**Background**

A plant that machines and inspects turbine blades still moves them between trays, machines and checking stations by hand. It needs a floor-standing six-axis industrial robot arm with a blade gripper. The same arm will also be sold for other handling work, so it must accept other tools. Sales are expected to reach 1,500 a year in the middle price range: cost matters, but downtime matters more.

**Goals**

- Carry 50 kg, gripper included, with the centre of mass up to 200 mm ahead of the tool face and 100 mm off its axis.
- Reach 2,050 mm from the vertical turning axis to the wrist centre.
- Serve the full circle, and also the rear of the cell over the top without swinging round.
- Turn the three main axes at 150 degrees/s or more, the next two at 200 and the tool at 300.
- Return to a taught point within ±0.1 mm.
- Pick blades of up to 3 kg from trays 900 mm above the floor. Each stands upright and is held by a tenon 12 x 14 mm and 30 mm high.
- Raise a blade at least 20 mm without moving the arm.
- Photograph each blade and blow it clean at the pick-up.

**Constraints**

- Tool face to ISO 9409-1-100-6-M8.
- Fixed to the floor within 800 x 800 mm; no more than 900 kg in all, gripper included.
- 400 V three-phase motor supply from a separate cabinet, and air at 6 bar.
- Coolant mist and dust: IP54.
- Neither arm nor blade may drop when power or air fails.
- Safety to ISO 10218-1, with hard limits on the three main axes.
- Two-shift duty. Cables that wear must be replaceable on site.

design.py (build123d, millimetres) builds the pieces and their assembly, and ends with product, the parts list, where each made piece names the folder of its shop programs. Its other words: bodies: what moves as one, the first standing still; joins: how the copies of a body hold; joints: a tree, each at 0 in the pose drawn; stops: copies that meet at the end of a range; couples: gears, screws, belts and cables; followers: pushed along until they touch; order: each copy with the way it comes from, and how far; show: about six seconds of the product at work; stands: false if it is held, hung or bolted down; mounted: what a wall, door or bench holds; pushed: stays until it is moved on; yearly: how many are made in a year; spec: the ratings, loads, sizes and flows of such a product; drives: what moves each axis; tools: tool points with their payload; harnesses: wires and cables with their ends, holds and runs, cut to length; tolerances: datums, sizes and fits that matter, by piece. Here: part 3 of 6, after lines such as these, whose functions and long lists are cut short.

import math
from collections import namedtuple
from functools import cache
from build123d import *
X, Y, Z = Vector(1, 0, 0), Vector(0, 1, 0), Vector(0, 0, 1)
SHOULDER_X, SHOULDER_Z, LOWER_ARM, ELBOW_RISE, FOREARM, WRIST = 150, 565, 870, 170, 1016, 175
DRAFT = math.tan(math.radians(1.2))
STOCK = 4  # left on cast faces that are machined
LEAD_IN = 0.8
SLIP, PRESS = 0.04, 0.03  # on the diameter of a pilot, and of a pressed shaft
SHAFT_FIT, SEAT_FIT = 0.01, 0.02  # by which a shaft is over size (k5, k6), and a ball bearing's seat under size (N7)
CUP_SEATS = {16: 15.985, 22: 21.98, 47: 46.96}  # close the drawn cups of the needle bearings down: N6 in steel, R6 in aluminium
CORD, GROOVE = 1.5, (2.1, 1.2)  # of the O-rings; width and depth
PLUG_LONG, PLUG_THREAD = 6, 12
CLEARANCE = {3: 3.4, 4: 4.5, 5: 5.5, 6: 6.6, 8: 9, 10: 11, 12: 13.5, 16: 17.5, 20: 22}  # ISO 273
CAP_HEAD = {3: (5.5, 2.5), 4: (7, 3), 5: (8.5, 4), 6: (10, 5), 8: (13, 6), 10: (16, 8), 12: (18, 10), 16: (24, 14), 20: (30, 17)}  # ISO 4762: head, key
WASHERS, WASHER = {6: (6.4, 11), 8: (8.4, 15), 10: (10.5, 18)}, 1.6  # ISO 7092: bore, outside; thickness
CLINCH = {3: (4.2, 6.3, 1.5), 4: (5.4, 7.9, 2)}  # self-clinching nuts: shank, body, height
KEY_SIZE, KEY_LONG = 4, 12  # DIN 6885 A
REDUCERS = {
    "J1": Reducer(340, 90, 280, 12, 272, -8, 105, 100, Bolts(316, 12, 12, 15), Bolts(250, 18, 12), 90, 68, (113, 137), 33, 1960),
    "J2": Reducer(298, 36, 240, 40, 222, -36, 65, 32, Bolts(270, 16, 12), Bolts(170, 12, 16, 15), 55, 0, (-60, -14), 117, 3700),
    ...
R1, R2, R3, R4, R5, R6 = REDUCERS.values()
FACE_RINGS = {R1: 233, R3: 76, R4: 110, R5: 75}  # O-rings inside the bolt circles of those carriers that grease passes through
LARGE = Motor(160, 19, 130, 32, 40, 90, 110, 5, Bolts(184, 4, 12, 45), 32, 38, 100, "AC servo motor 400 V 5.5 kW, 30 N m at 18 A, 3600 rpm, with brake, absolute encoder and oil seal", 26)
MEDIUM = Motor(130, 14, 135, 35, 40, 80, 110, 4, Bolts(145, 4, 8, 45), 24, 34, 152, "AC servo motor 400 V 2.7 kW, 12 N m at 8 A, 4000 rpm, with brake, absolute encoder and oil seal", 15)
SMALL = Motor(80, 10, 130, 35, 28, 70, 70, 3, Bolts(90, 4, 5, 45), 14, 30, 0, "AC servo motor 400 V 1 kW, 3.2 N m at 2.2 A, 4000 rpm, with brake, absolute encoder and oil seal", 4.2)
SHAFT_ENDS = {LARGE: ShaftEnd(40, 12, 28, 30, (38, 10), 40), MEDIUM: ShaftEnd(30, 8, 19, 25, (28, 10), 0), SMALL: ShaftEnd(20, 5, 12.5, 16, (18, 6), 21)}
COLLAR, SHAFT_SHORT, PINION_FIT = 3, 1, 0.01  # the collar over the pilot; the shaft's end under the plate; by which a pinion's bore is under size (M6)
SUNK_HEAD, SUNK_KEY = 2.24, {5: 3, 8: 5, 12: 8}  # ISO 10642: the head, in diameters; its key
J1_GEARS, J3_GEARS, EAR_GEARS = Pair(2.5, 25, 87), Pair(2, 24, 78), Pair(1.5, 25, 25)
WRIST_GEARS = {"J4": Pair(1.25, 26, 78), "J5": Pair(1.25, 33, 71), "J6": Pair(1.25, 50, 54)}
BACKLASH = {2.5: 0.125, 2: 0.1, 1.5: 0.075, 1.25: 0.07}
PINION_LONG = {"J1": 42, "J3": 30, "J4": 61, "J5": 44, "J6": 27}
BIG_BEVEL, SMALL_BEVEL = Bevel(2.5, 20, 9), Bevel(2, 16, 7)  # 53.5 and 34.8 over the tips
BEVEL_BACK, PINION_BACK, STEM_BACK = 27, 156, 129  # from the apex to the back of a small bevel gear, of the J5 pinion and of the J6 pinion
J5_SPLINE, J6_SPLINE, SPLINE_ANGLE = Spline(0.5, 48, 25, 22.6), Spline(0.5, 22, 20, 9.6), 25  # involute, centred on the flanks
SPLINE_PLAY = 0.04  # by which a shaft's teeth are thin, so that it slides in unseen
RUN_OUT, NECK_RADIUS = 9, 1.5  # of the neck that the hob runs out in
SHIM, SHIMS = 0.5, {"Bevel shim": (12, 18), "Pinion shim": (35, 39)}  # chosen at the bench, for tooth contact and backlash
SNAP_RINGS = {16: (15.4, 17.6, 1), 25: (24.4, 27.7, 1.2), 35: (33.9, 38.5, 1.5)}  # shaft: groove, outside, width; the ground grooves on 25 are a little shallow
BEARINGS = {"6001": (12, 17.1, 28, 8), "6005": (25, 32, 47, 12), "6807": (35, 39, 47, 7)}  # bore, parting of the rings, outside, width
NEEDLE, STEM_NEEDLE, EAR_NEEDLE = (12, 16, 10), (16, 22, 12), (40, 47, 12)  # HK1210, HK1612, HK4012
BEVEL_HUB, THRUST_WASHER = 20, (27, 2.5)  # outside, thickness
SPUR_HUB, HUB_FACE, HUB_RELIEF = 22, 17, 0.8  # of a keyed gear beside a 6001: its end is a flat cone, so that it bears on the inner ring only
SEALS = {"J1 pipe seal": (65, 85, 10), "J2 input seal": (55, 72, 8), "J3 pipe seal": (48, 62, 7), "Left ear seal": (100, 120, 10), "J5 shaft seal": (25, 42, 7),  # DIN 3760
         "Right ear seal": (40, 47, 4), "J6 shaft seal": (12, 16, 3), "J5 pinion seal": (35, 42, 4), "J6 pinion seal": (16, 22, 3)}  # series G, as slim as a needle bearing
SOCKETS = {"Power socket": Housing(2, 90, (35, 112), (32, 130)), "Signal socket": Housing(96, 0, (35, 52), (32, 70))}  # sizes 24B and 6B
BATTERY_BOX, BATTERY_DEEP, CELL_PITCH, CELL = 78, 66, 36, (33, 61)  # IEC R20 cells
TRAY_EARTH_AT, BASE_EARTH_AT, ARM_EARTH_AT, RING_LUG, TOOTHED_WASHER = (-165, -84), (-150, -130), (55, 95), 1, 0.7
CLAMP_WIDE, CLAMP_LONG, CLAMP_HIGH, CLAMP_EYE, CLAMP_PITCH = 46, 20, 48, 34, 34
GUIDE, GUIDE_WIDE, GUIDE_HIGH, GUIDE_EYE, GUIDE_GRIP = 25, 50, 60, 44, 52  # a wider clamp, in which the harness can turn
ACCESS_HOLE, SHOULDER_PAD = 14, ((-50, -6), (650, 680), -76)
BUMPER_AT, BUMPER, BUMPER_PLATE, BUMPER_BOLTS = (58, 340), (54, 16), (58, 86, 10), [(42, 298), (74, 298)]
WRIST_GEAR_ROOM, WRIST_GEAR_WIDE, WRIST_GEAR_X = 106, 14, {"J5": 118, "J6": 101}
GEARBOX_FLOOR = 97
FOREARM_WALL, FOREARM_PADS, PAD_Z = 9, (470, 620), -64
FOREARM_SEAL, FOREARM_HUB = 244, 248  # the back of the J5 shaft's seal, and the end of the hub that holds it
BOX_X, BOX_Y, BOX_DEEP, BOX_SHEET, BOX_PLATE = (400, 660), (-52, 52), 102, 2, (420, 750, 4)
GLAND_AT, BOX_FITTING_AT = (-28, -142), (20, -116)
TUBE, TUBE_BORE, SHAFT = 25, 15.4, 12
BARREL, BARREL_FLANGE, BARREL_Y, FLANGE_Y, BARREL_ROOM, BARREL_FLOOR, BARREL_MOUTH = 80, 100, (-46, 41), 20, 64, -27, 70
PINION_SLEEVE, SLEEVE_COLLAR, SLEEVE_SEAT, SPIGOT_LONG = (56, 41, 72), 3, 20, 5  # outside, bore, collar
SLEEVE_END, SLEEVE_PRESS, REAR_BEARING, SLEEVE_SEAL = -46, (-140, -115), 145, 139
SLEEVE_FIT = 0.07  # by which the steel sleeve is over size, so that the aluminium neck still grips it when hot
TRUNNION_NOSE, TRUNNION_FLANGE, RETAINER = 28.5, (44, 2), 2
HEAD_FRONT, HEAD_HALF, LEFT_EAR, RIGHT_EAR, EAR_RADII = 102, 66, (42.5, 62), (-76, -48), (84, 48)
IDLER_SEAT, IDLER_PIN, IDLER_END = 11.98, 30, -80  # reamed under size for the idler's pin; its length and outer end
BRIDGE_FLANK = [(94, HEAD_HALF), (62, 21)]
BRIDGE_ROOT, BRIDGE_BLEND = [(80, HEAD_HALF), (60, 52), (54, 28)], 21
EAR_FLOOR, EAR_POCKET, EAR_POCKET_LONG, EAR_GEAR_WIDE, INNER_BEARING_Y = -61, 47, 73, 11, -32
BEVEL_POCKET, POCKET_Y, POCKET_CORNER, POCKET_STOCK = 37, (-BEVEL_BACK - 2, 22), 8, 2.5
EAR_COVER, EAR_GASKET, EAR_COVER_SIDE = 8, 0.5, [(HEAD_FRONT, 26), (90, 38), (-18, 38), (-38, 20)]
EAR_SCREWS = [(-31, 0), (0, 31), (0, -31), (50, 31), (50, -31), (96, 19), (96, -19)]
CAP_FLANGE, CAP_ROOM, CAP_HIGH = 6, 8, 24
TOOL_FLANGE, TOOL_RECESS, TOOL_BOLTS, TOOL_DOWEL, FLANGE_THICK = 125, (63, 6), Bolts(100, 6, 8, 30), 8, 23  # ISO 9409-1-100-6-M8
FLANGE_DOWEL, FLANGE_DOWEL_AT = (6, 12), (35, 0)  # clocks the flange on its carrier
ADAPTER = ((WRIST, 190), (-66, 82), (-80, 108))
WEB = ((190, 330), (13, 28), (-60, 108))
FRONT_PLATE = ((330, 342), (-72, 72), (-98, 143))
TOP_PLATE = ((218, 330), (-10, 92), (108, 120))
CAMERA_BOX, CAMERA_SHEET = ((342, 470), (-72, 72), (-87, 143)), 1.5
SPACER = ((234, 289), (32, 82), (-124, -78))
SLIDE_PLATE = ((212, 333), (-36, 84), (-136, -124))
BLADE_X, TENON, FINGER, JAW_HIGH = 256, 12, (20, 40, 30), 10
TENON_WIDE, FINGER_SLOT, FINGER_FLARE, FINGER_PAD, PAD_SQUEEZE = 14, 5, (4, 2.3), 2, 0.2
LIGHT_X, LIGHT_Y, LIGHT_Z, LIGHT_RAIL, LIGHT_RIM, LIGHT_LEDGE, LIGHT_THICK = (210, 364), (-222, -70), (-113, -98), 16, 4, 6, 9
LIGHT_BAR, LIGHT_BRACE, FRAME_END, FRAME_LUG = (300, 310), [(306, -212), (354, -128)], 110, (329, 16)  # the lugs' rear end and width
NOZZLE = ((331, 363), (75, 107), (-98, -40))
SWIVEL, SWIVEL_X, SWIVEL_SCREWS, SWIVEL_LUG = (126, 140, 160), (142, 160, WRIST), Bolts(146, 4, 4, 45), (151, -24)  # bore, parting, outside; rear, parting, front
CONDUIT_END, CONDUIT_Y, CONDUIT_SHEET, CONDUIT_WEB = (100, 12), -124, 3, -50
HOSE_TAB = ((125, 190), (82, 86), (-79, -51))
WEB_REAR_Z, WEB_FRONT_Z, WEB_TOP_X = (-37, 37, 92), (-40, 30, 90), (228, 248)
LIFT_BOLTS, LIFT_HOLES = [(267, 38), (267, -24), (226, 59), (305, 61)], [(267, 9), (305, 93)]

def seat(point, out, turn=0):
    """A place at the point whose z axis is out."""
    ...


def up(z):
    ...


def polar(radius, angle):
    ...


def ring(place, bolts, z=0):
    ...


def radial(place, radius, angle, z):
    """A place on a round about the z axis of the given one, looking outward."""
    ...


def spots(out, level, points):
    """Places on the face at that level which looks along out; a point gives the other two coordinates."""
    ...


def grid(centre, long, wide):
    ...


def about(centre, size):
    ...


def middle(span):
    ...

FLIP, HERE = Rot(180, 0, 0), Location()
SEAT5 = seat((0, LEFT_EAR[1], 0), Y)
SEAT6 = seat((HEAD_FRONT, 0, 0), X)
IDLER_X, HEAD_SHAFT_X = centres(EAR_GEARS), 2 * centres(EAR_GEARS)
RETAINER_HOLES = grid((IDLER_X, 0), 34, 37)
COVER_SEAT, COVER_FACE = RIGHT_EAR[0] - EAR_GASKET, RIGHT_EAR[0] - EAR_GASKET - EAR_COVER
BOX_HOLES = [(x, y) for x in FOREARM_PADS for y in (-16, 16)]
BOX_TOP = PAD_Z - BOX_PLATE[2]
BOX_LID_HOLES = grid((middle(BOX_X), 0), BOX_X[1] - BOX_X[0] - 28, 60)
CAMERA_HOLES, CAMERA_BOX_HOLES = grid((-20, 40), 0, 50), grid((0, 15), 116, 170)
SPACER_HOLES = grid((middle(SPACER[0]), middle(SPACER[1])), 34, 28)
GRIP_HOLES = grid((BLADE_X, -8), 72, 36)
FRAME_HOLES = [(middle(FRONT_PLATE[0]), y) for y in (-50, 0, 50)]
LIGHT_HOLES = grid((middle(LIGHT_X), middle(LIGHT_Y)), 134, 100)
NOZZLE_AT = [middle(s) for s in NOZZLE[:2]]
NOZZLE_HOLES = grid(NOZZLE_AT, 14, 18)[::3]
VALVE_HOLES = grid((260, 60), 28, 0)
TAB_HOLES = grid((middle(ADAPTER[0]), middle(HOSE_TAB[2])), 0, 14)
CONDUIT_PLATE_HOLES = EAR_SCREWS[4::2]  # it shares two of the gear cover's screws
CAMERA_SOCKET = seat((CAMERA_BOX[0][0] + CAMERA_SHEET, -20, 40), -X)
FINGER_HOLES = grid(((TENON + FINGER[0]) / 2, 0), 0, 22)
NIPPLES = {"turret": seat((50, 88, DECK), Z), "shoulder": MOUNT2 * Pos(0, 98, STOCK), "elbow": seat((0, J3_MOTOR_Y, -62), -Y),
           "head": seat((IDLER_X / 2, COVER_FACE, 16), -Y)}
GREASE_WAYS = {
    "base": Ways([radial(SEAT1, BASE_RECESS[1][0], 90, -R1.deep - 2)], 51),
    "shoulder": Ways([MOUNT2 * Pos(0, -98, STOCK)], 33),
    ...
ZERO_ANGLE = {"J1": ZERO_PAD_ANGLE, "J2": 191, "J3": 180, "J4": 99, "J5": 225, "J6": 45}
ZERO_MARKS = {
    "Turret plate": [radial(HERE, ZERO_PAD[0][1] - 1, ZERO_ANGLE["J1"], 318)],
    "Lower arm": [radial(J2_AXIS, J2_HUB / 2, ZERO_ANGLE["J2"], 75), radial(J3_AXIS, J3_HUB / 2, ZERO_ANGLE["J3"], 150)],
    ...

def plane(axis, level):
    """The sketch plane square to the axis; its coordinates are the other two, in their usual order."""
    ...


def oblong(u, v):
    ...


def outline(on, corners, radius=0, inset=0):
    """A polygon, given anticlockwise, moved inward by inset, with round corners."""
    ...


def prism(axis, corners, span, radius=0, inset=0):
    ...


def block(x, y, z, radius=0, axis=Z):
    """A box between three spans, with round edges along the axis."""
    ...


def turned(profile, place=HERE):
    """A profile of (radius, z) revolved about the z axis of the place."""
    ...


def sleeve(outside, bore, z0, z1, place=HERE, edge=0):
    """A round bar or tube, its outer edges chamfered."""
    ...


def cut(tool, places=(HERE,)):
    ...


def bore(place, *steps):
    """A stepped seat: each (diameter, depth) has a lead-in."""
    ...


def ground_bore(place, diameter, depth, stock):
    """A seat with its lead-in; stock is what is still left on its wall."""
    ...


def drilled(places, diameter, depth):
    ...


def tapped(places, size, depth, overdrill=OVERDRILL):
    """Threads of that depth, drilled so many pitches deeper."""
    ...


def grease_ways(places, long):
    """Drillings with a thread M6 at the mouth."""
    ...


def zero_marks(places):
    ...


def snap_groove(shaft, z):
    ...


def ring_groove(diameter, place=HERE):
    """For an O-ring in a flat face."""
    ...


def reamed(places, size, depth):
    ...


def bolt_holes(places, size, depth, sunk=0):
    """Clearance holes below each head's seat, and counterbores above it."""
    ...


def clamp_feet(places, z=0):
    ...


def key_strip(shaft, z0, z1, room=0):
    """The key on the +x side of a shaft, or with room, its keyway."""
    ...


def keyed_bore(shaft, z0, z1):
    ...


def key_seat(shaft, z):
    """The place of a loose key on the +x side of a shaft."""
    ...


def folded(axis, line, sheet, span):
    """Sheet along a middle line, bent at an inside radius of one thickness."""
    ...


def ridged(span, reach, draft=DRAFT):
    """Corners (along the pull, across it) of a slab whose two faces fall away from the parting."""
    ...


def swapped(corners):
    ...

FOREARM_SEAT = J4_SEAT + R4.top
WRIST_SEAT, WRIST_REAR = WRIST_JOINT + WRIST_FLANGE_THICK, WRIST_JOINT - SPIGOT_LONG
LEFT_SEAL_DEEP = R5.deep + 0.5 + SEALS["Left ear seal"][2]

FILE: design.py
def make_pinion_sleeve(stock=0):
    """Brings the bevel pinions and their bearings in through the neck. It is pressed in between its two bearings, and its nose only slides in.
    The press takes the thrust and holds the grease back, and the forearm keeps the collar captive. z = 0 is the pinions' apex"""
    outside, hole, collar = PINION_SLEEVE
    _, _, bearing, wide = BEARINGS["6807"]
    rear = WRIST_REAR - SLEEVE_COLLAR
    with BuildPart() as part:
        add(sleeve(outside - SLIP / 2 + 2 * stock, hole, rear, SLEEVE_END, edge=LEAD_IN + stock))
        add(sleeve(outside + 1 + SLEEVE_FIT + 2 * stock, hole, rear, SLEEVE_PRESS[1], edge=LEAD_IN + stock))
        add(sleeve(collar, hole, rear, WRIST_REAR))
        ground_bore(up(SLEEVE_END), bearing - SHAFT_FIT, wide, stock)
        ground_bore(up(rear) * FLIP, bearing - SHAFT_FIT, -REAR_BEARING - rear, stock)
        cut(sleeve(SEALS["J5 pinion seal"][1] - 2 * stock, 0, rear, -SLEEVE_SEAL))
    return part.part


def make_ear_trunnion(stock=0):
    """Pressed into the head's right ear, it runs in the wrist housing's needle bearing, and holds both bearings of the cross shaft. z = 0 is the wrist centre"""
    journal, (flange, thick) = EAR_NEEDLE[0], TRUNNION_FLANGE
    with BuildPart() as part:
        add(sleeve(journal + 2 * stock, 22, TRUNNION_NOSE, -EAR_FLOOR, edge=LEAD_IN + stock))
        add(sleeve(journal + PRESS, 22, -RIGHT_EAR[1], -EAR_FLOOR))
        add(sleeve(flange, 22, -EAR_FLOOR - thick, -EAR_FLOOR))
        ground_bore(up(-EAR_FLOOR), BEARINGS["6001"][2], INNER_BEARING_Y - EAR_FLOOR, stock)
    return part.part


def gear_pocket(span, inset=0):
    """The room of the three gears in the head's right ear, between two levels of y."""
    with BuildPart() as part:
        with BuildSketch(plane(Y, span[0])), Locations((EAR_POCKET_LONG / 2, 0)):
            SlotCenterToCenter(EAR_POCKET_LONG, EAR_POCKET - 2 * inset)
        extrude(amount=span[1] - span[0], dir=Y)
    return part.part


def make_bearing_retainer():
    """On the floor of the gear pocket. It takes the bevel gears' thrust from the outer rings of both shafts"""
    with BuildPart() as part:
        add(gear_pocket((EAR_FLOOR - RETAINER, EAR_FLOOR), 0.4))
        drilled(spots(Y, EAR_FLOOR, [(IDLER_X, 0)]), SHAFT + 0.4, RETAINER)
        drilled(spots(Y, EAR_FLOOR, [(0, 0), (HEAD_SHAFT_X, 0)]), 24, RETAINER)
        bolt_holes(spots(Y, EAR_FLOOR, RETAINER_HOLES), 4, RETAINER)
    return part.part


def ear_outline(radius, front):
    """An ear of the tilting head: round about J5, with straight flanks out to the front face."""
    corner = Vector(front, HEAD_HALF)
    touch = polar(radius, math.degrees(math.atan2(corner.Y, corner.X) + math.acos(radius / corner.length)))
    with BuildSketch(Plane.XZ) as sketch:
        with BuildLine():
            Polyline(touch, corner, (front + HEAD_HALF * DRAFT, 0), (front, -HEAD_HALF), (touch[0], -touch[1]))
            ThreePointArc((touch[0], -touch[1]), (-radius, 0), touch)
        make_face()
    return sketch.sketch


def bridge_section(y, flank):
    """The bridge is a wedge, which clears the wrist's neck at both ends of J5's travel."""
    front = HEAD_FRONT + 3
    side = [(front, HEAD_HALF), *flank]
    return outline(plane(Y, y), [(front + HEAD_HALF * DRAFT, 0), *side, (BARREL_FLANGE / 2 + 2.5, 0), *[(x, -z) for x, z in reversed(side)]])


@cache
def head_skin():
    front, waist = HEAD_FRONT + 3, [*BRIDGE_FLANK, (54, 11)]
    right, left = RIGHT_EAR[1] - 3, LEFT_EAR[0] + 3
    with BuildPart() as part:
        for radius, span in zip(EAR_RADII, ((LEFT_EAR[0], LEFT_EAR[1] + STOCK), (RIGHT_EAR[0] - STOCK, RIGHT_EAR[1]))):
            ear = extrude(ear_outline(radius, front), 100, both=True, mode=Mode.PRIVATE)
            add(ear & prism(X, swapped(ridged(span, 90)), (-100, 120)))
        # Beside the neck's way it swells into both ears
        loft([bridge_section(*row) for row in ((right, BRIDGE_ROOT), (right + BRIDGE_BLEND, waist), (left - BRIDGE_BLEND, waist), (left, BRIDGE_ROOT))], ruled=True)
    return part.part


def head_room(prints=1, stock=0):
    """The pocket for the second J6 bevel pair. It is cored with stock, and milled in one set-up with the reducer's seat"""
    wide, front = BEVEL_POCKET - 2 * stock, HEAD_FRONT + 5 + prints
    with BuildPart() as part:
        with BuildSketch(plane(Y, POCKET_Y[0] + stock)), Locations((front, 0)):
            SlotCenterToCenter(2 * (front - HEAD_SHAFT_X), wide)
        extrude(amount=POCKET_Y[1] - POCKET_Y[0] - 2 * stock, dir=Y)
        fillet(part.faces().filter_by(Axis.Y).edges(), POCKET_CORNER - stock)
        split(bisect_by=plane(X, front), keep=Keep.BOTTOM)
    return part.part


def make_tilting_head():
    outside = BEARINGS["6001"][2]
    with BuildPart() as part:
        add(head_skin())
        cut(head_room())
        split(bisect_by=plane(X, HEAD_FRONT), keep=Keep.BOTTOM)
        split(bisect_by=plane(Y, LEFT_EAR[1]), keep=Keep.TOP)
        split(bisect_by=plane(Y, RIGHT_EAR[0]), keep=Keep.BOTTOM)
        bore(SEAT6, (R6.spigot, R6.deep + 0.5))
        tapped(ring(SEAT6, R6.case), R6.case.size, 12.5)
        grease_ways(*GREASE_WAYS["head"])
        bore(SEAT5, (R5.spigot, LEFT_SEAL_DEEP), (BARREL_FLANGE + 4, LEFT_EAR[1] - BARREL_Y[1]))
        tapped(ring(SEAT5, R5.case), R5.case.size, 13)
        zero_marks(ZERO_MARKS["Tilting head"])
        # Gear pocket and bearing seats of the right ear
        cut(gear_pocket((COVER_SEAT, EAR_FLOOR)))
        cross, idler, second = spots(-Y, EAR_FLOOR, [(0, 0), (IDLER_X, 0), (HEAD_SHAFT_X, 0)])
        drilled([cross], TRUNNION_FLANGE[0] + 0.4, TRUNNION_FLANGE[1])
        bore(cross * up(-TRUNNION_FLANGE[1]), (EAR_NEEDLE[0], 12))
        bore(second, (outside - SEAT_FIT, INNER_BEARING_Y - EAR_FLOOR), (22, -BEVEL_BACK - EAR_FLOOR))
        drilled([idler], IDLER_SEAT, 14)
        tapped(spots(-Y, EAR_FLOOR, RETAINER_HOLES), 4, 7.5)
        tapped(spots(-Y, RIGHT_EAR[0], EAR_SCREWS), 4, 10)
    return part.part


def gear_cover_blank(span=(COVER_FACE, COVER_SEAT)):
    return prism(Y, EAR_COVER_SIDE + [(x, -z) for x, z in reversed(EAR_COVER_SIDE)], span, 8)


def make_gear_cover():
    with BuildPart() as part:
        add(gear_cover_blank())
        bolt_holes(spots(-Y, COVER_FACE, EAR_SCREWS), 4, EAR_COVER)
        drilled([NIPPLES["head"]], 6, EAR_COVER)
        drilled(spots(Y, COVER_SEAT, [(IDLER_X, 0)]), SHAFT + SLIP, COVER_SEAT - IDLER_END + 1)  # a blind seat for the outer end of the idler's pin
    return part.part


def make_gear_cover_gasket():
    span = (COVER_SEAT, RIGHT_EAR[0])
    with BuildPart() as part:
        add(gear_cover_blank(span))
        cut(gear_pocket(span))
        bolt_holes(spots(-Y, COVER_SEAT, EAR_SCREWS), 4, EAR_GASKET)
    return part.part


def wrist_cap_blank():
    r, hood = R5.od / 2, R5.case.pcd / 2 - 6.5
    return turned([(hood - 3, 0), (r, 0), (r, CAP_FLANGE - 1), (r - 1, CAP_FLANGE), (hood, CAP_FLANGE), (hood - 2, CAP_HIGH - 4), (hood - 6, CAP_HIGH),
                   (0, CAP_HIGH), (0, CAP_ROOM), (hood - 3, CAP_ROOM)])


def make_wrist_cap():
    with BuildPart() as part:
        add(wrist_cap_blank())
        bolt_holes(ring(HERE, R5.case, CAP_FLANGE), R5.case.size, CAP_FLANGE)
        drilled([up(CAP_HIGH)], 6, CAP_HIGH)
    return part.part


FLANGE_FACE = seat((WRIST, 0, 0), X)

FLANGE_SEAT, FLANGE_HEADS = HEAD_FRONT + R6.top - WRIST, -TOOL_RECESS[1] - 7


def make_tool_flange():
    """ISO 9409-1-100-6-M8; z = 0 is the face that the tool lies on."""
    with BuildPart() as part:
        add(sleeve(TOOL_FLANGE, 0, -FLANGE_THICK, 0, edge=1))
        bore(HERE, TOOL_RECESS)
        bore(up(-FLANGE_THICK) * FLIP, (R6.carrier, FLANGE_THICK + FLANGE_SEAT))
        bolt_holes(ring(HERE, R6.out, FLANGE_HEADS), R6.out.size, 10, 7)
        tapped(ring(HERE, TOOL_BOLTS), TOOL_BOLTS.size, 14)
        reamed([Pos(-TOOL_BOLTS.pcd / 2, 0)], TOOL_DOWEL, 10)
        reamed([Pos(*FLANGE_DOWEL_AT, FLANGE_SEAT) * FLIP], FLANGE_DOWEL[0], FLANGE_DOWEL[1] / 2 + 1)
        zero_marks(ZERO_MARKS["Tool flange"])
    return part.part


# ======== Gears and shafts
def involute_teeth(module, teeth, level, thin, pressure_angle=20, addendum=1, dedendum=1.25):
    """The outline of a toothed wheel, with one tooth on +x."""
    pitch, pressure = module * teeth / 2, math.radians(pressure_angle)
    base, root, tip = pitch * math.cos(pressure), pitch - dedendum * module, pitch + addendum * module

    def flank(radius, k, side):
        angle = math.acos(min(base / radius, 1))
        half = (math.pi * module / 2 - thin) / (2 * pitch) + math.tan(pressure) - pressure - math.tan(angle) + angle
        return polar(radius, 360 * k / teeth + side * math.degrees(half))

    start = max(base, root)
    with BuildSketch(Plane.XY.offset(level)) as sketch:
        with BuildLine():
            with BuildLine(mode=Mode.PRIVATE) as tooth:
                for side in (-1, 1):
                    ThreePointArc(*(flank(radius, 0, side) for radius in (start, pitch, tip)))
                    if start > root:
                        Line(flank(root, 0, side), flank(start, 0, side))
                ThreePointArc(flank(tip, 0, -1), (tip, 0), flank(tip, 0, 1))
                Line(flank(root, 0, 1), flank(root, 1, -1))
            add([edge.rotate(Axis.Z, 360 * k / teeth) for k in range(teeth) for edge in tooth.edges()])
        make_face()
    return sketch.sketch


def spline_teeth(spline, end):
    """Cuts the last length of a shaft to a spline."""
    start = end - spline.long - RUN_OUT / 2
    teeth = extrude(involute_teeth(spline.module, spline.teeth, start, SPLINE_PLAY, SPLINE_ANGLE, 1.1), end - start, mode=Mode.PRIVATE)
    cut(sleeve(spline.module * (spline.teeth + 4), 0, start, end) - teeth)
    with BuildSketch(Plane.XZ, mode=Mode.PRIVATE) as neck, Locations((spline.neck / 2 + NECK_RADIUS, start)):
        SlotOverall(RUN_OUT, 2 * NECK_RADIUS, rotation=90)
    revolve(neck.sketch, Axis.Z, mode=Mode.SUBTRACT)


def spline_socket(spline, mouth):
    """The hub for such a shaft, with a funnel at its mouth."""
    r = spline.module * spline.teeth / 2
    extrude(involute_teeth(spline.module, spline.teeth, mouth, -SHAFT_FIT, SPLINE_ANGLE, 1.15, 0.95), -spline.long - 1.5, mode=Mode.SUBTRACT)
    cut(turned([(0, mouth), (r + 1, mouth), (r - 1, mouth - 2), (0, mouth - 2)]))


def hub_outline(start, diameter, end, face=0):
    """The corners (radius, z) of a gear's hub, from its end to the start of the teeth."""
    nose = [(face / 2, end), (diameter / 2, end + HUB_RELIEF)] if face else [(diameter / 2, end)]
    return [*nose, (diameter / 2, start)]


def spur_gear(module, teeth, span, shaft, hub, keyed, tight, recess):
    """Involute teeth over span; hub: (diameter, z where it ends, diameter of a smaller end face); tight: by which the bore is under size; recess: (diameter, z of its floor)."""
    with BuildPart() as part:
        extrude(involute_teeth(module, teeth, span[0], BACKLASH[module]), span[1] - span[0])
        low = hub[1] if hub else span[0]
        if hub:
            add(turned([(0, low), *hub_outline(span[0], *hub), (0, span[0])]))
        bore(up(low) * FLIP, (shaft - tight, span[1] - low))
        if keyed:
            cut(key_strip(shaft, low, span[1], 0.3))
        if recess:
            cut(sleeve(recess[0], 0, recess[1], span[1]))
    return part.part


Gear = namedtuple("Gear", "module teeth span shaft hub keyed tight recess", defaults=(None, True, PRESS, None))


def pinion(pair, motor, axis, wide, hub):
    """A motor's pinion: z = 0 is the motor's flange."""
    end, floor = motor.step + 1 + PINION_LONG[axis], motor.reach + SHAFT_SHORT
    return Gear(pair.module, pair.pinion, (end - wide, end), motor.shaft, (hub, motor.step + COLLAR), tight=PINION_FIT, recess=(SHAFT_ENDS[motor].recess, floor) if end > floor else None)


def end_plate_blank(motor):
    outside, thick = SHAFT_ENDS[motor].plate
    return sleeve(outside, 0, -thick, 0, edge=0.3)


@cache
def make_end_plate(motor):
    """Bridges the pinion's bore without dishing; z = 0 is its outer face"""
    sizes = SHAFT_ENDS[motor]
    with BuildPart() as part:
        add(end_plate_blank(motor))
        CounterSinkHole(CLEARANCE[sizes.thread] / 2, SUNK_HEAD * sizes.thread / 2, sizes.plate[1], counter_sink_angle=90)
    return part.part


GEARS = {
    "J1 pinion": pinion(J1_GEARS, LARGE, "J1", 26, 52),
    "J3 pinion": pinion(J3_GEARS, MEDIUM, "J3", 22, 40),
    **{f"{axis} pinion": pinion(pair, SMALL, axis, WRIST_GEAR_WIDE + 2, 28) for axis, pair in WRIST_GEARS.items()},
    "J1 centre gear": Gear(J1_GEARS.module, J1_GEARS.wheel, R1.seat, R1.sleeve),
    "J3 centre gear": Gear(J3_GEARS.module, J3_GEARS.wheel, R3.seat, R3.sleeve),
    "J4 gear": Gear(WRIST_GEARS["J4"].module, WRIST_GEARS["J4"].wheel, R4.seat, R4.sleeve),
    "J5 gear": Gear(WRIST_GEARS["J5"].module, WRIST_GEARS["J5"].wheel, (0, WRIST_GEAR_WIDE), TUBE),
    "J6 gear": Gear(WRIST_GEARS["J6"].module, WRIST_GEARS["J6"].wheel, (0, WRIST_GEAR_WIDE), SHAFT, (SPUR_HUB, GEARBOX_FLOOR - WRIST_GEAR_X["J6"], HUB_FACE), tight=PRESS / 2),
    "Ear gear": Gear(EAR_GEARS.module, EAR_GEARS.wheel, (RETAINER + 1, RETAINER + 1 + EAR_GEAR_WIDE), SHAFT, (SPUR_HUB, 0, HUB_FACE), tight=PRESS / 2),
    "Idler gear": Gear(EAR_GEARS.module, EAR_GEARS.pinion, (RETAINER + 0.3, EAR_FLOOR - COVER_SEAT - 0.4), NEEDLE[1], keyed=False, tight=NEEDLE[1] - CUP_SEATS[NEEDLE[1]]),
}


@cache
def make_gear(name):
    return spur_gear(*GEARS[name])


def drive_shaft(diameter, hole, span, seat_end, key, spline):
    """Tight under its keyed gear and its ball bearing, eased beyond these, and splined for the wrist."""
    with BuildPart() as part:
        add(sleeve(diameter - SLIP / 2, hole, span[0] + 1, span[1], edge=SHAFT_EDGE))
        spline_teeth(spline, span[1])
        add(sleeve(diameter + SHAFT_FIT, hole, span[0], seat_end + SHAFT_EDGE, edge=SHAFT_EDGE))
        cut(make_key(), [key_seat(diameter, key)])
    return part.part


SHAFT_EDGE = 0.4
J5_SHAFT, J6_SHAFT = (WRIST_GEAR_X["J5"], FOREARM - PINION_BACK + J5_SPLINE.long), (GEARBOX_FLOOR - 8, FOREARM - STEM_BACK + J6_SPLINE.long)
J5_SEAT_END, J6_SEAT_END = FOREARM_SEAT + BEARINGS["6005"][3] + 4, WRIST_GEAR_X["J6"] + WRIST_GEAR_WIDE + 1
J5_KEY, J6_KEY = WRIST_GEAR_X["J5"] + 8, WRIST_GEAR_X["J6"] + 7
J5_RINGS = (FOREARM_SEAT - SNAP_RINGS[TUBE][2], FOREARM_SEAT + BEARINGS["6005"][3])  # at both sides of the bearing that locates the shaft
# In each end of the J5 shaft lies a needle bearing, and behind it a seal whose lip faces the grease
NEEDLES, SEAL_ROOM = (J5_SHAFT[0], J5_SHAFT[1] - 2 * NEEDLE[2]), SEALS["J6 shaft seal"][2] + 1
NEEDLE_SEATS = [(J5_SHAFT[0], NEEDLES[0] + NEEDLE[2] + SEAL_ROOM), (NEEDLES[1] - SEAL_ROOM, J5_SHAFT[1])]
# These lengths are induction-hardened for the needles and lips that run on them; the splines and key seats stay tough
J5_HARD, J6_HARD = (J5_SEAT_END, FOREARM_HUB), (J6_SEAT_END, NEEDLES[1] + NEEDLE[2] + 1)
CROSS_SHAFT = (12, RETAINER + 1 + EAR_GEAR_WIDE - EAR_FLOOR)
CROSS_KEYS = (CROSS_SHAFT[0] + 7.5, CROSS_SHAFT[1] - 7.5)


def make_j5_shaft():
    with BuildPart() as part:
        add(drive_shaft(TUBE, TUBE_BORE, J5_SHAFT, J5_SEAT_END, J5_KEY, J5_SPLINE))
        for span in NEEDLE_SEATS:
            cut(sleeve(CUP_SEATS[NEEDLE[1]], 0, *span))
        for z in J5_RINGS:
            snap_groove(TUBE, z)
    return part.part


def make_j6_shaft():
    return drive_shaft(SHAFT, 0, J6_SHAFT, J6_SEAT_END, J6_KEY, J6_SPLINE)


def make_shaft_bush():
    """Half way along the J5 shaft. It lifts the J6 shaft's whirling speed to three times its 3500 rpm."""
    with BuildPart() as part:
        add(sleeve(TUBE_BORE + 0.08, 0, 0, 16, edge=0.5))
        bore(FLIP, (SHAFT + 0.2, 16))
    return part.part


@cache
def make_cross_shaft(stock=0):
    """z = 0 is the apex of its bevel gear, which stops on a shim at the collar."""
    with BuildPart() as part:
        add(sleeve(SHAFT + SHAFT_FIT + 2 * stock, 0, *CROSS_SHAFT, edge=0.5 + stock))
        add(sleeve(16, 0, BEVEL_BACK + SHIM, -INNER_BEARING_Y))
        cut(make_key(), [key_seat(SHAFT, z) for z in CROSS_KEYS])
    return part.part


def make_thrust_washer():
    """Between the J6 pinion and the nose of the J5 pinion; lapped at the bench until the teeth bear right."""
    with BuildPart() as part:
        add(sleeve(THRUST_WASHER[0], STEM_NEEDLE[0] + 0.3, 0, THRUST_WASHER[1]))
    return part.part


def make_bearing_spacer():
    _, _, outside, wide = BEARINGS["6001"]
    with BuildPart() as part:
        add(sleeve(outside - 0.2, 23, 0, INNER_BEARING_Y - EAR_FLOOR - 2 * wide, edge=0.5))
    return part.part


# ======== Junction box on the forearm
BOX_BOTTOM = BOX_TOP - BOX_DEEP
BOX_LINE = [(x + way * inward, z) for x, way in zip(BOX_X, (1, -1))
            for inward, z in [(26, BOX_BOTTOM + 1.5 * BOX_SHEET), (BOX_SHEET / 2, BOX_BOTTOM + 1.5 * BOX_SHEET), (BOX_SHEET / 2, BOX_TOP - BOX_SHEET / 2)][::way]]
BOX_LID_LINE = [(y + way * BOX_SHEET / 2, z) for y, way in zip(BOX_Y, (1, -1)) for z in (BOX_TOP, BOX_BOTTOM + BOX_SHEET / 2)[::way]]
GLANDS = [seat((BOX_X[1], *GLAND_AT), X), seat((BOX_X[0], *GLAND_AT), -X)]
BOX_FITTING = seat((BOX_X[1], *BOX_FITTING_AT), X)  # a spare: its hose is left off
BOX_NUTS = spots(Z, BOX_BOTTOM + 2 * BOX_SHEET, BOX_LID_HOLES)


def make_box_plate():
    with BuildPart() as part:
        add(block(BOX_PLATE[:2], BOX_Y, (BOX_TOP, PAD_Z), 6))
        bolt_holes(spots(Z, PAD_Z, BOX_HOLES), 6, BOX_PLATE[2])
    return part.part


def make_junction_box():
    with BuildPart() as part:
        add(folded(Y, BOX_LINE, BOX_SHEET, (BOX_Y[0] + 2 * BOX_SHEET, BOX_Y[1] - 2 * BOX_SHEET)))
        bolt_holes(spots(Z, BOX_TOP, BOX_HOLES), 6, BOX_SHEET)
        drilled(GLANDS, 25.5, BOX_SHEET)
        bolt_holes([BOX_FITTING], 5, BOX_SHEET)
        drilled(BOX_NUTS, CLINCH[4][0], BOX_SHEET)
    return part.part


def make_junction_lid():
    with BuildPart() as part:
        add(folded(X, BOX_LID_LINE, BOX_SHEET, BOX_X))
        bolt_holes(spots(-Z, BOX_BOTTOM, BOX_LID_HOLES), 4, BOX_SHEET)
    return part.part


# ======== Gripper
WEB_Y = middle(WEB[1])
ADAPTER_BOLTS, SWIVEL_HEADS = ring(FLANGE_FACE, TOOL_BOLTS, 6), ring(FLANGE_FACE, SWIVEL_SCREWS, 10)
WEB_REAR, WEB_FRONT, WEB_TOP = [(WEB_Y, z) for z in WEB_REAR_Z], [(WEB_Y, z) for z in WEB_FRONT_Z], [(x, WEB_Y) for x in WEB_TOP_X]


def make_adapter_plate():
    thick = ADAPTER[0][1] - WRIST
    with BuildPart() as part:
        add(block(*ADAPTER, 3, X))
        drilled([FLANGE_FACE * up(thick)], TOOL_RECESS[0], thick)
        drilled([FLANGE_FACE * Pos(-TOOL_BOLTS.pcd / 2, 0, thick)], TOOL_DOWEL, thick)
        bolt_holes(ADAPTER_BOLTS, 8, 6, 9)
        bolt_holes(spots(-X, WRIST + 7, WEB_REAR), 6, 8, 7)
        tapped(spots(Y, ADAPTER[1][1], TAB_HOLES), 4, 10)
        bolt_holes(SWIVEL_HEADS, 4, thick - 5, 5)
    return part.part


def make_centring_ring():
    with BuildPart() as part:
        add(sleeve(TOOL_RECESS[0] - SLIP, 55, -TOOL_RECESS[1], ADAPTER[0][1] - WRIST - 0.2, edge=1))
    return part.part


def make_gripper_web():
    with BuildPart() as part:
        add(block(*WEB))
        tapped(spots(-X, WEB[0][0], WEB_REAR) + spots(X, WEB[0][1], WEB_FRONT) + spots(Z, WEB[2][1], WEB_TOP), 6, 15)
        drilled(spots(Y, WEB[1][1], LIFT_BOLTS), 5, WEB[1][1] - WEB[1][0])
    return part.part


def make_front_plate():
    rear, front = FRONT_PLATE[0]
    with BuildPart() as part:
        add(block(*FRONT_PLATE, 3, X))
        bolt_holes(spots(X, front - 7, WEB_FRONT), 6, 5, 7)
        bolt_holes(spots(-X, rear, CAMERA_HOLES), 4, front - rear)
        bolt_holes(spots(-X, rear, CAMERA_BOX_HOLES), 3, front - rear)
        drilled([CAMERA_SOCKET * FLIP], 24, 20)
        tapped(spots(-Z, FRONT_PLATE[2][0], FRAME_HOLES), 5, 14)
    return part.part


def make_top_plate():
    low, high = TOP_PLATE[2]
    with BuildPart() as part:
        add(block(*TOP_PLATE, 3))
        bolt_holes(spots(Z, high, WEB_TOP), 6, high - low)
        bolt_holes(spots(-Z, low + 6, VALVE_HOLES), 5, 6, 6)
    return part.part


def make_spacer_block():
    with BuildPart() as part:
        add(block(*SPACER))
        bolt_holes(spots(Z, SPACER[2][1], SPACER_HOLES), 6, SPACER[2][1] - SPACER[2][0])
    return part.part


def make_slide_plate():
    low, high = SLIDE_PLATE[2]
    with BuildPart() as part:
        add(block(*SLIDE_PLATE, 3))
        bolt_holes(spots(Z, high, SPACER_HOLES), 6, high - low)
        bolt_holes(spots(Z, high, GRIP_HOLES), 5, high - low)
    return part.part


SLOT_MOUTH, SLOT_FLOOR, SLOT_HALF = TENON / 2 - FINGER_SLOT, TENON / 2 + FINGER_PAD - PAD_SQUEEZE, TENON_WIDE / 2 + 0.2
SLOT_FLANK = [(SLOT_MOUTH, SLOT_HALF + FINGER_FLARE[1]), (SLOT_MOUTH + FINGER_FLARE[0], SLOT_HALF), (SLOT_FLOOR, SLOT_HALF)]
GRIP_PAD = (TENON_WIDE, FINGER[2] - 1, FINGER_PAD)


@cache
def make_finger():
    """Its flared slot centres the blade's tenon and keeps it from swivelling; a rubber pad on the slot's floor grips it"""
    long, wide, high = FINGER
    with BuildPart() as part:
        add(block((SLOT_FLANK[0][0], TENON / 2 + long), (-wide / 2, wide / 2), (-high, 0)))
        cut(prism(Z, [(x, -y) for x, y in SLOT_FLANK] + SLOT_FLANK[::-1], (-high, 0)))
        bolt_holes(spots(-Z, 7 - high, FINGER_HOLES), 5, high, 7)
    return part.part


LIGHT_PLAN = [(LIGHT_X[0], LIGHT_Y[0]), (LIGHT_X[1], LIGHT_Y[0]), (LIGHT_X[1], FRAME_END), (LIGHT_BAR[0], FRAME_END), (LIGHT_BAR[0], LIGHT_Y[1]), (LIGHT_X[0], LIGHT_Y[1])]


def light_frame_blank():
    """Four slim rails round the light, with a bar and a brace. The front rail runs on under the front plate to the nozzle."""
    inner = LIGHT_X[1] - LIGHT_RAIL
    with BuildPart() as part:
        add(block(LIGHT_X, LIGHT_Y, LIGHT_Z, 4))
        cut(prism(Z, oblong(LIGHT_X, LIGHT_Y), LIGHT_Z, 4, LIGHT_RAIL))
        add(block((inner, LIGHT_X[1]), (LIGHT_Y[1] - LIGHT_RAIL, FRAME_END - 10), LIGHT_Z))
        add(block(LIGHT_BAR, LIGHT_Y, LIGHT_Z))
        for span in [*[about(y, FRAME_LUG[1]) for _, y in FRAME_HOLES], (NOZZLE[1][0] - 1, FRAME_END)]:
            add(block((FRAME_LUG[0], LIGHT_X[1]), span, LIGHT_Z, 4))
        with BuildSketch(plane(Z, LIGHT_Z[0])):
            with BuildLine():
                Line(*LIGHT_BRACE)
            trace(line_width=LIGHT_BAR[1] - LIGHT_BAR[0])
        extrude(amount=LIGHT_Z[1] - LIGHT_Z[0])
    return part.part


LIGHT_SEAT = LIGHT_Z[1] - LIGHT_LEDGE


def make_light_frame():
    """Its underside is milled back, which leaves a rim."""
    with BuildPart() as part:
        add(light_frame_blank())
        cut(prism(Z, LIGHT_PLAN, (LIGHT_Z[0], LIGHT_SEAT), 11, LIGHT_RIM))
        bolt_holes(spots(-Z, LIGHT_SEAT, FRAME_HOLES), 5, LIGHT_LEDGE)
        bolt_holes(spots(-Z, LIGHT_SEAT, LIGHT_HOLES + NOZZLE_HOLES), 4, LIGHT_LEDGE)
        drilled(spots(-Z, LIGHT_SEAT, [NOZZLE_AT]), 10, LIGHT_LEDGE)
    return part.part


def make_hose_tab():
    """Its eye takes a tie for the hoses, which is left off"""
    with BuildPart() as part:
        add(block(*HOSE_TAB, 4, Y))
        bolt_holes(spots(Y, HOSE_TAB[1][1], TAB_HOLES), 4, 4)
        drilled(spots(Y, HOSE_TAB[1][1], [(HOSE_TAB[0][0] + 16, middle(HOSE_TAB[2]) + 3)]), 9, 4)
    return part.part


HEAD_GLAND, = spots(-Y, CONDUIT_Y - CONDUIT_SHEET / 2, [CONDUIT_END])
CONDUIT_LINE = [(COVER_FACE - CONDUIT_SHEET / 2, -13), (COVER_FACE - CONDUIT_SHEET / 2, CONDUIT_WEB), (CONDUIT_Y, CONDUIT_WEB), (CONDUIT_Y, CONDUIT_END[1] + 24)]
CONDUIT_PLATE_HEADS = spots(-Y, COVER_FACE - CONDUIT_SHEET, [*CONDUIT_PLATE_HOLES, SWIVEL_LUG])


def make_conduit_plate():
    """A channel on the head's gear cover. Its outer leg holds the conduit's gland, and the tongue of its inner leg keeps the feed-through's housing from turning"""
    with BuildPart() as part:
        add(folded(X, CONDUIT_LINE, CONDUIT_SHEET, about(CONDUIT_END[0], 46)))
        add(block((CONDUIT_PLATE_HOLES[0][0] - 8, SWIVEL_LUG[0] + 8), (COVER_FACE - CONDUIT_SHEET, COVER_FACE), (-37, CONDUIT_LINE[0][1]), 4, Y))
        bolt_holes(CONDUIT_PLATE_HEADS, 4, CONDUIT_SHEET)
        drilled([HEAD_GLAND], 25.5, CONDUIT_SHEET)
        drilled(spots(-Y, HEAD_GLAND.position.Y, CONDUIT_PLATE_HOLES[1:]), 10, CONDUIT_SHEET)  # for the driver
    return part.part


(CAMERA_REAR, CAMERA_FRONT), CAMERA_SIDE, (CAMERA_LOW, CAMERA_TOP) = CAMERA_BOX[0], CAMERA_BOX[1][1] - CAMERA_SHEET, CAMERA_BOX[2]
HOOD_LINE = [(x, -way * (CAMERA_SIDE + CAMERA_SHEET / 2)) for way in (1, -1) for x in (CAMERA_REAR, CAMERA_FRONT - CAMERA_SHEET / 2)[::way]]
ROOF_LINE = [(CAMERA_REAR + CAMERA_SHEET / 2, CAMERA_LOW), (CAMERA_REAR + CAMERA_SHEET / 2, CAMERA_TOP - CAMERA_SHEET / 2),
             (CAMERA_FRONT - 2 * CAMERA_SHEET, CAMERA_TOP - CAMERA_SHEET / 2)]
CAMERA_NUTS = spots(X, CAMERA_REAR + CAMERA_SHEET, CAMERA_BOX_HOLES)


def make_camera_hood():
    with BuildPart() as part:
        add(folded(Z, HOOD_LINE, CAMERA_SHEET, CAMERA_BOX[2]))
    return part.part


def make_camera_back():
    with BuildPart() as part:
        add(folded(Y, ROOF_LINE, CAMERA_SHEET, (-CAMERA_SIDE, CAMERA_SIDE)))
        bolt_holes(spots(-X, CAMERA_REAR, CAMERA_HOLES), 4, CAMERA_SHEET)
        drilled(CAMERA_NUTS, CLINCH[3][0], CAMERA_SHEET)
        drilled([CAMERA_SOCKET * FLIP], 24, CAMERA_SHEET)
    return part.part


# ======== Bought: reducers, whose cranks, discs and pins are not drawn
def race(reducer):
    """The section of a main bearing, and the level of each."""
    size = round(reducer.carrier / 22)
    return size, (3, reducer.high - 9 - size)


def carrier_foot(reducer):
    return min(reducer.carrier, reducer.spigot - 20)


def case_grip(reducer):
    return reducer.high - {R5: 0, R6: 4}.get(reducer, reducer.case.size + 1)


def make_reducer_case(reducer):
    spigot, r, inner, low = (reducer.spigot - SLIP) / 2, reducer.od / 2, reducer.carrier / 2 + 0.5, carrier_foot(reducer) / 2 + 0.5
    with BuildPart() as part:
        add(turned([(low, -reducer.deep), (spigot - 0.5, -reducer.deep), (spigot, 0.5 - reducer.deep), (spigot, 0), (r - 1, 0), (r, 1), (r, reducer.high - 1),
                    (r - 1, reducer.high), (low, reducer.high)]))
        cut(sleeve(2 * inner, 0, 1, reducer.high))
        cut(sleeve(reducer.spigot, reducer.spigot - 2 * GROOVE[1], -1 - GROOVE[0], -1))
        bolt_holes(ring(HERE, reducer.case, case_grip(reducer)), reducer.case.size, reducer.high, reducer.high - case_grip(reducer))
        if reducer is not R5:
            zero_marks([radial(HERE, r, ZERO_ANGLE[axis], reducer.high - 14) for axis in REDUCERS if REDUCERS[axis] is reducer])
    return part.part


def carrier_face(reducer):
    """The face that the carrier is bolted by."""
    return up(reducer.foot) * FLIP if reducer is R5 else up(reducer.top)


def make_reducer_carrier(reducer):
    size, levels = race(reducer)
    with BuildPart() as part:
        add(sleeve(reducer.carrier - SLIP, 0, 1.5, reducer.top, edge=0.5))
        add(sleeve(carrier_foot(reducer) - SLIP, 0, reducer.foot, 3, edge=1))
        if reducer is R5:
            add(sleeve(BARREL_MOUTH - SLIP, 0, reducer.foot - 3, 0, edge=0.5))
            bolt_holes(ring(HERE, reducer.out, reducer.top - 10), reducer.out.size, reducer.top - reducer.foot, 10)
        else:
            drilled(ring(HERE, reducer.out, reducer.top), reducer.out.size, carrier_thread(reducer))
        for z in levels:
            cut(sleeve(reducer.carrier, reducer.carrier - 2 * size - 0.06, z - 0.03, z + size + 0.03))
        cut(sleeve(reducer.carrier, reducer.carrier - 7, reducer.high - 7.5, reducer.high - 1.5))
        cut(sleeve(reducer.bore + 0.06, 0, reducer.foot - 3, reducer.top - 6 * (not reducer.hollow)))
        cut(sleeve(reducer.sleeve + 2, 0, reducer.foot, reducer.seat[1] + 2) if reducer is R2 else sleeve(reducer.bore + 8.2, 0, 7.97, 14.03))
        if reducer is R6:
            drilled([Pos(*FLANGE_DOWEL_AT, reducer.top)], FLANGE_DOWEL[0], FLANGE_DOWEL[1] / 2)
        if reducer in FACE_RINGS:
            ring_groove(FACE_RINGS[reducer], carrier_face(reducer))
    return part.part


def carrier_thread(reducer):
    return min(2 * reducer.out.size + 1, reducer.out.size + 10)


J2_INPUT_DEEP, J2_SCREW_SEAT = LARGE.reach + SHAFT_SHORT - LARGE.step - COLLAR, R2.top - 20


def make_reducer_input(reducer):
    """That of J2 comes loose: it is screwed onto the motor's shaft at the bench, and slides through the seal into mesh."""
    low, high = reducer.seat
    with BuildPart() as part:
        if reducer is R2:
            add(sleeve(reducer.bore, 0, high - 2, reducer.top - 8, edge=1.5))
            add(sleeve(reducer.sleeve, 0, low, high, edge=2))
            bore(up(low) * FLIP, (LARGE.shaft, J2_INPUT_DEEP))
            cut(key_strip(LARGE.shaft, low, low + J2_INPUT_DEEP, 0.3))
            bolt_holes([up(J2_SCREW_SEAT)], SHAFT_ENDS[LARGE].thread, J2_SCREW_SEAT - low, reducer.top)
        else:
            add(sleeve(reducer.bore, reducer.hollow, *((0, low) if low > 0 else (high, reducer.top - 8))))
            add(sleeve(reducer.bore + 8, reducer.bore - 2, 8, 14))
            add(sleeve(reducer.sleeve + SHAFT_FIT, reducer.hollow, low, high))
            add(key_strip(reducer.sleeve, low + 1, high - 1))
    return part.part


@cache
def make_main_bearing(reducer):
    size, _ = race(reducer)
    return sleeve(reducer.carrier + 1, reducer.carrier - 2 * size, 0, size)


def main_bearings(place, reducer):
    return [place * up(z) * make_main_bearing(reducer) for z in race(reducer)[1]]


def make_lip_seal(shaft, outside, wide):
    """z = 0 is its closed back; it opens downward, toward the grease."""
    r, inner = outside / 2, shaft / 2
    wall = min(1.2, (r - inner) / 4)
    return turned([(r, 0), (r, -wide), (r - wall, -wide), (r - wall, -wall), (inner + 1.7 * wall, -wall), (inner + wall, 0.5 - wide), (inner, 0.5 - wide), (inner, 2 - wide), (inner + wall, 0)])


def make_shaft_seal(name):
    """As sold: the lip is smaller than the shaft, and the rim larger than the seat."""
    shaft, outside, wide = SEALS[name]
    return make_lip_seal(shaft - 0.6, outside + 0.2, wide)


def make_output_seal(reducer):
    """Its lip is drawn half a millimetre into the carrier's groove."""
    return make_lip_seal(reducer.carrier - 8, reducer.carrier + 1, 5)


def o_ring(diameter, z):
    with BuildPart() as part:
        with Locations(up(z)):
            Torus(diameter / 2, CORD / 2)
    return part.part


def make_spigot_ring(reducer):
    return o_ring(reducer.spigot - 2 * GROOVE[1] + CORD, -1 - GROOVE[0] / 2)


def make_face_ring(diameter):
    return o_ring(diameter, CORD / 2 - GROOVE[1])


# ======== Bought: motors
def sockets(motor):
    """The mouths of the power socket and of the encoder's."""
    rear = motor.stator + motor.brake + motor.encoder
    if motor is SMALL:
        return seat((-17, 0, -rear - 6), -Z), seat((17, 0, -rear - 6), -Z)
    return seat((motor.frame / 2 + 13, 0, -motor.socket), X), seat((motor.cap / 2 + 10, 0, motor.encoder / 2 - rear), X)


def add_socket(place, diameter, deep=9):
    add(sleeve(diameter + 3, 0, -14, 0, place))
    cut(sleeve(diameter, diameter - 4, -deep, 0, place))


def motor_frame(motor, z0, z1):
    """The square frame, its corners cut back to clear the bolts."""
    across = motor.bolts.pcd - CAP_HEAD[motor.bolts.size][0] - 3
    with BuildSketch(Plane.XY.offset(z0)) as sketch:
        Rectangle(motor.frame, motor.frame)
        Rectangle(across, across, rotation=45, mode=Mode.INTERSECT)
    extrude(sketch.sketch, z1 - z0)


def flange_ring(motor):
    """The diameter of the O-ring round the pilot."""
    return motor.pilot + 5


@cache
def make_stator(motor):
    half = motor.frame / 2
    with BuildPart() as part:
        add(block((-half, half), (-half, half), (-motor.flange, 0), motor.frame / 10))
        add(sleeve(motor.pilot - SLIP, 0, -1, motor.step, edge=0.5))
        motor_frame(motor, -motor.stator, -motor.flange)
        if motor is LARGE:
            add_socket(sockets(motor)[0], 23, 12)
        cut(sleeve(motor.shaft + 0.1, 0, -motor.stator, motor.step))
        cut(sleeve(SHAFT_ENDS[motor].collar + 0.1, 0, -motor.flange - 6, motor.step))
        cut(sleeve(half + 1.5, 0, 11.95 - motor.stator, -motor.flange - 5.95))
        bolt_holes(ring(HERE, motor.bolts), motor.bolts.size, motor.flange)
        ring_groove(flange_ring(motor))
    return part.part


@cache
def make_rotor(motor):
    sizes = SHAFT_ENDS[motor]
    with BuildPart() as part:
        add(sleeve(motor.shaft + SHAFT_FIT, 0, -motor.stator - motor.brake - 12, motor.reach, edge=0.8))
        add(sleeve(sizes.collar, 0, -motor.flange - 6, motor.step + COLLAR))
        drilled([up(motor.reach)], sizes.thread, sizes.deep)
        add(sleeve(motor.frame / 2, 0, 12 - motor.stator, -motor.flange - 6))
        add(sleeve(motor.frame * 0.7, 0, -motor.stator - 12, -motor.stator - 6))  # brake disc
        add(key_strip(motor.shaft, motor.step + 4, motor.reach - 3))
    return part.part


@cache
def make_brake(motor):
    with BuildPart() as part:
        motor_frame(motor, -motor.stator - motor.brake, -motor.stator)
        if motor is MEDIUM:
            add_socket(sockets(motor)[0], 17, 10)
        cut(sleeve(motor.shaft + 2, 0, -motor.stator - motor.brake, -motor.stator))
        cut(sleeve(motor.frame * 0.7 + 2, 0, -motor.stator - 12.3, -motor.stator - 5.7))
    return part.part


@cache
def make_encoder(motor):
    face = -motor.stator - motor.brake
    with BuildPart() as part:
        add(sleeve(motor.cap, 0, face - motor.encoder, face))
        fillet(part.faces().sort_by(Axis.Z)[0].edges(), 5)
        add_socket(sockets(motor)[1], 12)
        if motor is SMALL:
            add_socket(sockets(motor)[0], 17, 10)
        drilled([up(face)], motor.shaft + 2, 14)
    return part.part


# ======== Bought: gears, bearings and small parts
def bevel_gear(bevel, hub, back):
    """One of a lapped pair of mitre gears, apex at the origin. The teeth are drawn up to the pitch cone"""
    heel, depth = bevel.module * bevel.teeth / 2, 1.25 * bevel.module
    toe = heel - bevel.face * math.sqrt(0.5)
    nose = math.floor(2 * toe + 5) / 2
    blank = [(toe - 2.5, nose), (toe - 0.1, toe + 0.1), (heel - 0.1, heel + 0.1), (heel - depth, heel + depth), (hub / 2, heel + depth), (hub / 2, back)]
    add(turned([(0, nose), *blank, (0, back)]))
    gaps = [outline(Plane((r, 0, r), Y, (1, 0, 1)), [(u * r / heel, v * r / heel) for u, v in ((-0.8 * depth, -1), (0.8 * depth, -1), (0.3 * depth, depth), (-0.3 * depth, depth))])
            for r in (toe - 1, heel + 1)]
    cut(loft(gaps, mode=Mode.PRIVATE), [Rot(0, 0, 360 * k / bevel.teeth) for k in range(bevel.teeth)])


@cache
def make_small_bevel():
    with BuildPart() as part:
        bevel_gear(SMALL_BEVEL, BEVEL_HUB, BEVEL_BACK)
        keyed_bore(SHAFT, 0, BEVEL_BACK)
    return part.part


STEM_ROOT = SMALL_BEVEL.module * (SMALL_BEVEL.teeth / 2 + 1.25)
STEM_RING, STEM_SEAL = STEM_BACK - 10, STEM_BACK - 4
STEM_BEARINGS = (STEM_ROOT + THRUST_WASHER[1] + 1, STEM_RING - 0.1 - STEM_NEEDLE[2])
PINION_RING = REAR_BEARING + BEARINGS["6807"][3] + SHIM


def make_j6_bevel_pinion():
    """Its stem runs in two needle bearings in the J5 pinion, between the thrust washer and a snap ring, and in a seal behind these."""
    with BuildPart() as part:
        bevel_gear(SMALL_BEVEL, STEM_NEEDLE[0], STEM_BACK)
        chamfer(part.edges().sort_by(Axis.Z)[-1], 0.5)
        snap_groove(STEM_NEEDLE[0], STEM_RING)
        spline_socket(J6_SPLINE, STEM_BACK)
    return part.part


def make_j5_bevel_pinion():
    """Its stem runs in the sleeve's two bearings, between a shimmed shoulder and a shimmed snap ring."""
    (stem, shoulder, _, wide), (_, cup, long) = BEARINGS["6807"], STEM_NEEDLE
    with BuildPart() as part:
        bevel_gear(BIG_BEVEL, shoulder, -SLEEVE_END - SHIM)
        add(sleeve(stem + SHAFT_FIT, 0, -SLEEVE_END - 2, PINION_BACK, edge=0.5))
        cut(sleeve(shoulder, stem - 0.4, wide + 1 - SLEEVE_END, SLEEVE_SEAL - 2))
        split(bisect_by=plane(Z, STEM_ROOT + THRUST_WASHER[1] + 0.05), keep=Keep.TOP)
        snap_groove(stem, PINION_RING)
        bore(FLIP, (CUP_SEATS[cup], STEM_BEARINGS[0] + long), (cup - 2, PINION_BACK))
        cut(sleeve(CUP_SEATS[cup], 0, STEM_BEARINGS[1], PINION_BACK))
        spline_socket(J5_SPLINE, PINION_BACK)
    return part.part


def make_j5_bevel_gear():
    back = LEFT_EAR[1] + R5.seat[1]
    with BuildPart() as part:
        bevel_gear(BIG_BEVEL, 36, back)
        keyed_bore(R5.sleeve, 0, back)
    return part.part


@cache
def make_inner_ring(name):
    inside, parting, _, wide = BEARINGS[name]
    with BuildPart() as part:
        add(sleeve(parting, inside, 0, wide))
        add(sleeve(parting + 1.2, parting - 1, wide / 3, 2 * wide / 3))  # the row of balls
    return part.part


@cache
def make_outer_ring(name):
    _, parting, outside, wide = BEARINGS[name]
    with BuildPart() as part:
        add(sleeve(outside, parting + 0.06, 0, wide, edge=0.3))
        cut(sleeve(parting + 1.26, 0, wide / 3 - 0.03, 2 * wide / 3 + 0.03))
    return part.part


@cache
def make_needle_bearing(sizes=NEEDLE):
    return sleeve(sizes[1], sizes[0] + SLIP / 2, 0, sizes[2], edge=0.1)


@cache
def make_snap_ring(shaft):
    groove, outside, wide = SNAP_RINGS[shaft]
    return sleeve(outside, groove, 0, wide) - block((0, outside), (-1.5, 1.5), (0, wide))


@cache
def make_shim(name):
    return sleeve(SHIMS[name][1], SHIMS[name][0] + 0.1, 0, SHIM)

@cache
def make_washer(size):
    return sleeve(WASHERS[size][1], WASHERS[size][0], -WASHER, 0)


@cache
def make_wide_washer(hole, outside, thick):
    return sleeve(outside, hole, -thick, 0)


@cache
def make_access_plug():
    return sleeve(ACCESS_HOLE + 4, 0, 0, 2, edge=0.6) + sleeve(ACCESS_HOLE + 0.4, 0, -9, 1, edge=1)


@cache
def make_key():
    with BuildPart() as part:
        with BuildSketch():
            SlotOverall(KEY_LONG, KEY_SIZE)
        extrude(amount=KEY_SIZE)
    return part.part


@cache
def make_dowel(diameter, long):
    return sleeve(diameter, 0, 0, long, edge=diameter / 10)


def make_flange_dowel():
    """A diamond pin: the pilot centres the flange, and the pin's two lands only clock it"""
    diameter, long = FLANGE_DOWEL
    with BuildPart() as part:
        add(make_dowel(diameter, long))
        with BuildSketch(plane(Z, long / 2)):
            Circle(diameter)
            Polygon((2.5, 0), (0, 4), (-2.5, 0), (0, -4), align=None, mode=Mode.SUBTRACT)
        extrude(amount=long / 2, mode=Mode.SUBTRACT)
    return part.part


@cache
def make_cap_screw(size, long):
    head, key = CAP_HEAD[size]
    r, tip, edge = size / 2, min(0.6, 0.12 * size), size / 12
    with BuildPart() as part:
        add(turned([(0, -long), (r - tip, -long), (r, tip - long), (r, 0), (head / 2, 0), (head / 2, size - edge), (head / 2 - edge, size), (0, size)]))
        with BuildSketch(Plane.XY.offset(size)):
            RegularPolygon(key / 2, 6, major_radius=False)
        extrude(amount=-0.55 * size, mode=Mode.SUBTRACT)
    return part.part


@cache
def make_sunk_screw(size, long):
    r, head, tip = size / 2, SUNK_HEAD * size / 2, size / 10
    with BuildPart() as part:
        add(turned([(0, -long), (r - tip, -long), (r, tip - long), (r, r - head), (head, 0), (0, 0)]))
        with BuildSketch():
            RegularPolygon(SUNK_KEY[size] / 2, 6, major_radius=False)
        extrude(amount=-0.36 * size, mode=Mode.SUBTRACT)
    return part.part


def hexagon(flats, z0, z1):
    with BuildSketch(Plane.XY.offset(z0)) as sketch:
        RegularPolygon(flats / 2, 6, major_radius=False)
    extrude(sketch.sketch, z1 - z0)


Fitting = namedtuple("Fitting", "thread pitch stub flats nose high hole")
FITTINGS = {"Grease nipple": Fitting(6, 1, 5, 7, 6, 10, 2), "Air bulkhead": Fitting(12, 1, 28, 17, 13, 18, 4), "Box fitting": Fitting(5, 0.8, 6, 12, 11, 22, 2.5),
            "User socket": Fitting(16, 1.5, 28, 19, 15, 16, 0), "Conduit gland": Fitting(25, 1.5, 11, 40, 42, 34, 20)}


@cache
def make_fitting(name):
    """A screw-in part: thread, hexagon and nose."""
    thread, _, stub, flats, nose, high, hole = FITTINGS[name]
    with BuildPart() as part:
        add(sleeve(thread, 0, -stub, 0))
        hexagon(flats, 0, high * 0.35)
        add(sleeve(nose, 0, high * 0.3, high, edge=1))
        if hole:
            cut(sleeve(hole, 0, -stub, high))
        else:
            add_socket(up(high), 12)
        if name == "Conduit gland":
            drilled([up(high)], 28.5, 20)  # for corrugated conduit, nominal size 23
    return part.part


@cache
def make_nut(thread, flats, high):
    with BuildPart() as part:
        hexagon(flats, 0, high)
        cut(sleeve(thread, 0, 0, high))
    return part.part


@cache
def make_clinch_nut(size):
    shank, body, high = CLINCH[size]
    return turned([(size / 2, -0.9), (shank / 2, -0.9), (shank / 2, 0), (body / 2, 0), (body / 2, high), (size / 2, high)])


@cache
def make_screw_plug(size):
    with BuildPart() as part:
        add(sleeve(size, 0, -PLUG_LONG, 0))
        with BuildSketch():
            RegularPolygon(size / 4, 6, major_radius=False)
        extrude(amount=-3, mode=Mode.SUBTRACT)
    return part.part


@cache
def make_toothed_washer():
    """The teeth aren't drawn"""
    return sleeve(11, 6.4, 0, TOOTHED_WASHER)


def make_bumper():
    with BuildPart() as part:
        add(sleeve(BUMPER[0], 0, 0, BUMPER[1]))
        fillet(part.faces().sort_by(Axis.Z)[-1].edges(), 4)
        add(sleeve(10, 0, 1 - BUMPER_PLATE[2], 0))
    return part.part


@cache
def make_clamp(eye):
    """Its two halves are drawn as one"""
    with BuildPart() as part:
        add(block((-CLAMP_WIDE / 2, CLAMP_WIDE / 2), (-CLAMP_LONG / 2, CLAMP_LONG / 2), (0, CLAMP_HIGH), 4))
        drilled([seat((0, CLAMP_LONG / 2, CLAMP_EYE), Y)], eye, CLAMP_LONG)
        bolt_holes(clamp_feet([HERE], CLAMP_HIGH), 6, CLAMP_HIGH)
    return part.part


def make_harness_guide():
    """Its two halves are drawn as one"""
    with BuildPart() as part:
        add(block(about(0, GUIDE_WIDE), about(0, CLAMP_LONG), (0, GUIDE_HIGH), 6))
        for side in (-1, 1):
            bore(seat((0, side * CLAMP_LONG / 2, GUIDE_EYE), Y * side), (GUIDE, CLAMP_LONG))
        bolt_holes(clamp_feet([HERE], GUIDE_GRIP), 6, GUIDE_GRIP, GUIDE_HIGH)
    return part.part


@cache
def make_panel_socket(name):
    (wide, long), pitch = SOCKETS[name][2:]
    with BuildPart() as part:
        add(block(about(0, pitch[0] + 11), about(0, pitch[1] + 10), (0, 4), 4))
        add(block(about(0, wide + 6), about(0, long + 6), (4, 28), 4))
        add(block(about(0, wide - 1), about(0, long - 1), (-14, 0), 3))
        cut(block(about(0, wide), about(0, long), (12, 28), 2))
        bolt_holes(spots(Z, 4, grid((0, 0), *pitch)), 4, 4)
    return part.part


CELL_PLACES = spots(Z, 4, grid((0, 0), CELL_PITCH, CELL_PITCH))
BATTERY_LID_HOLES = grid((0, 0), 62, 0)
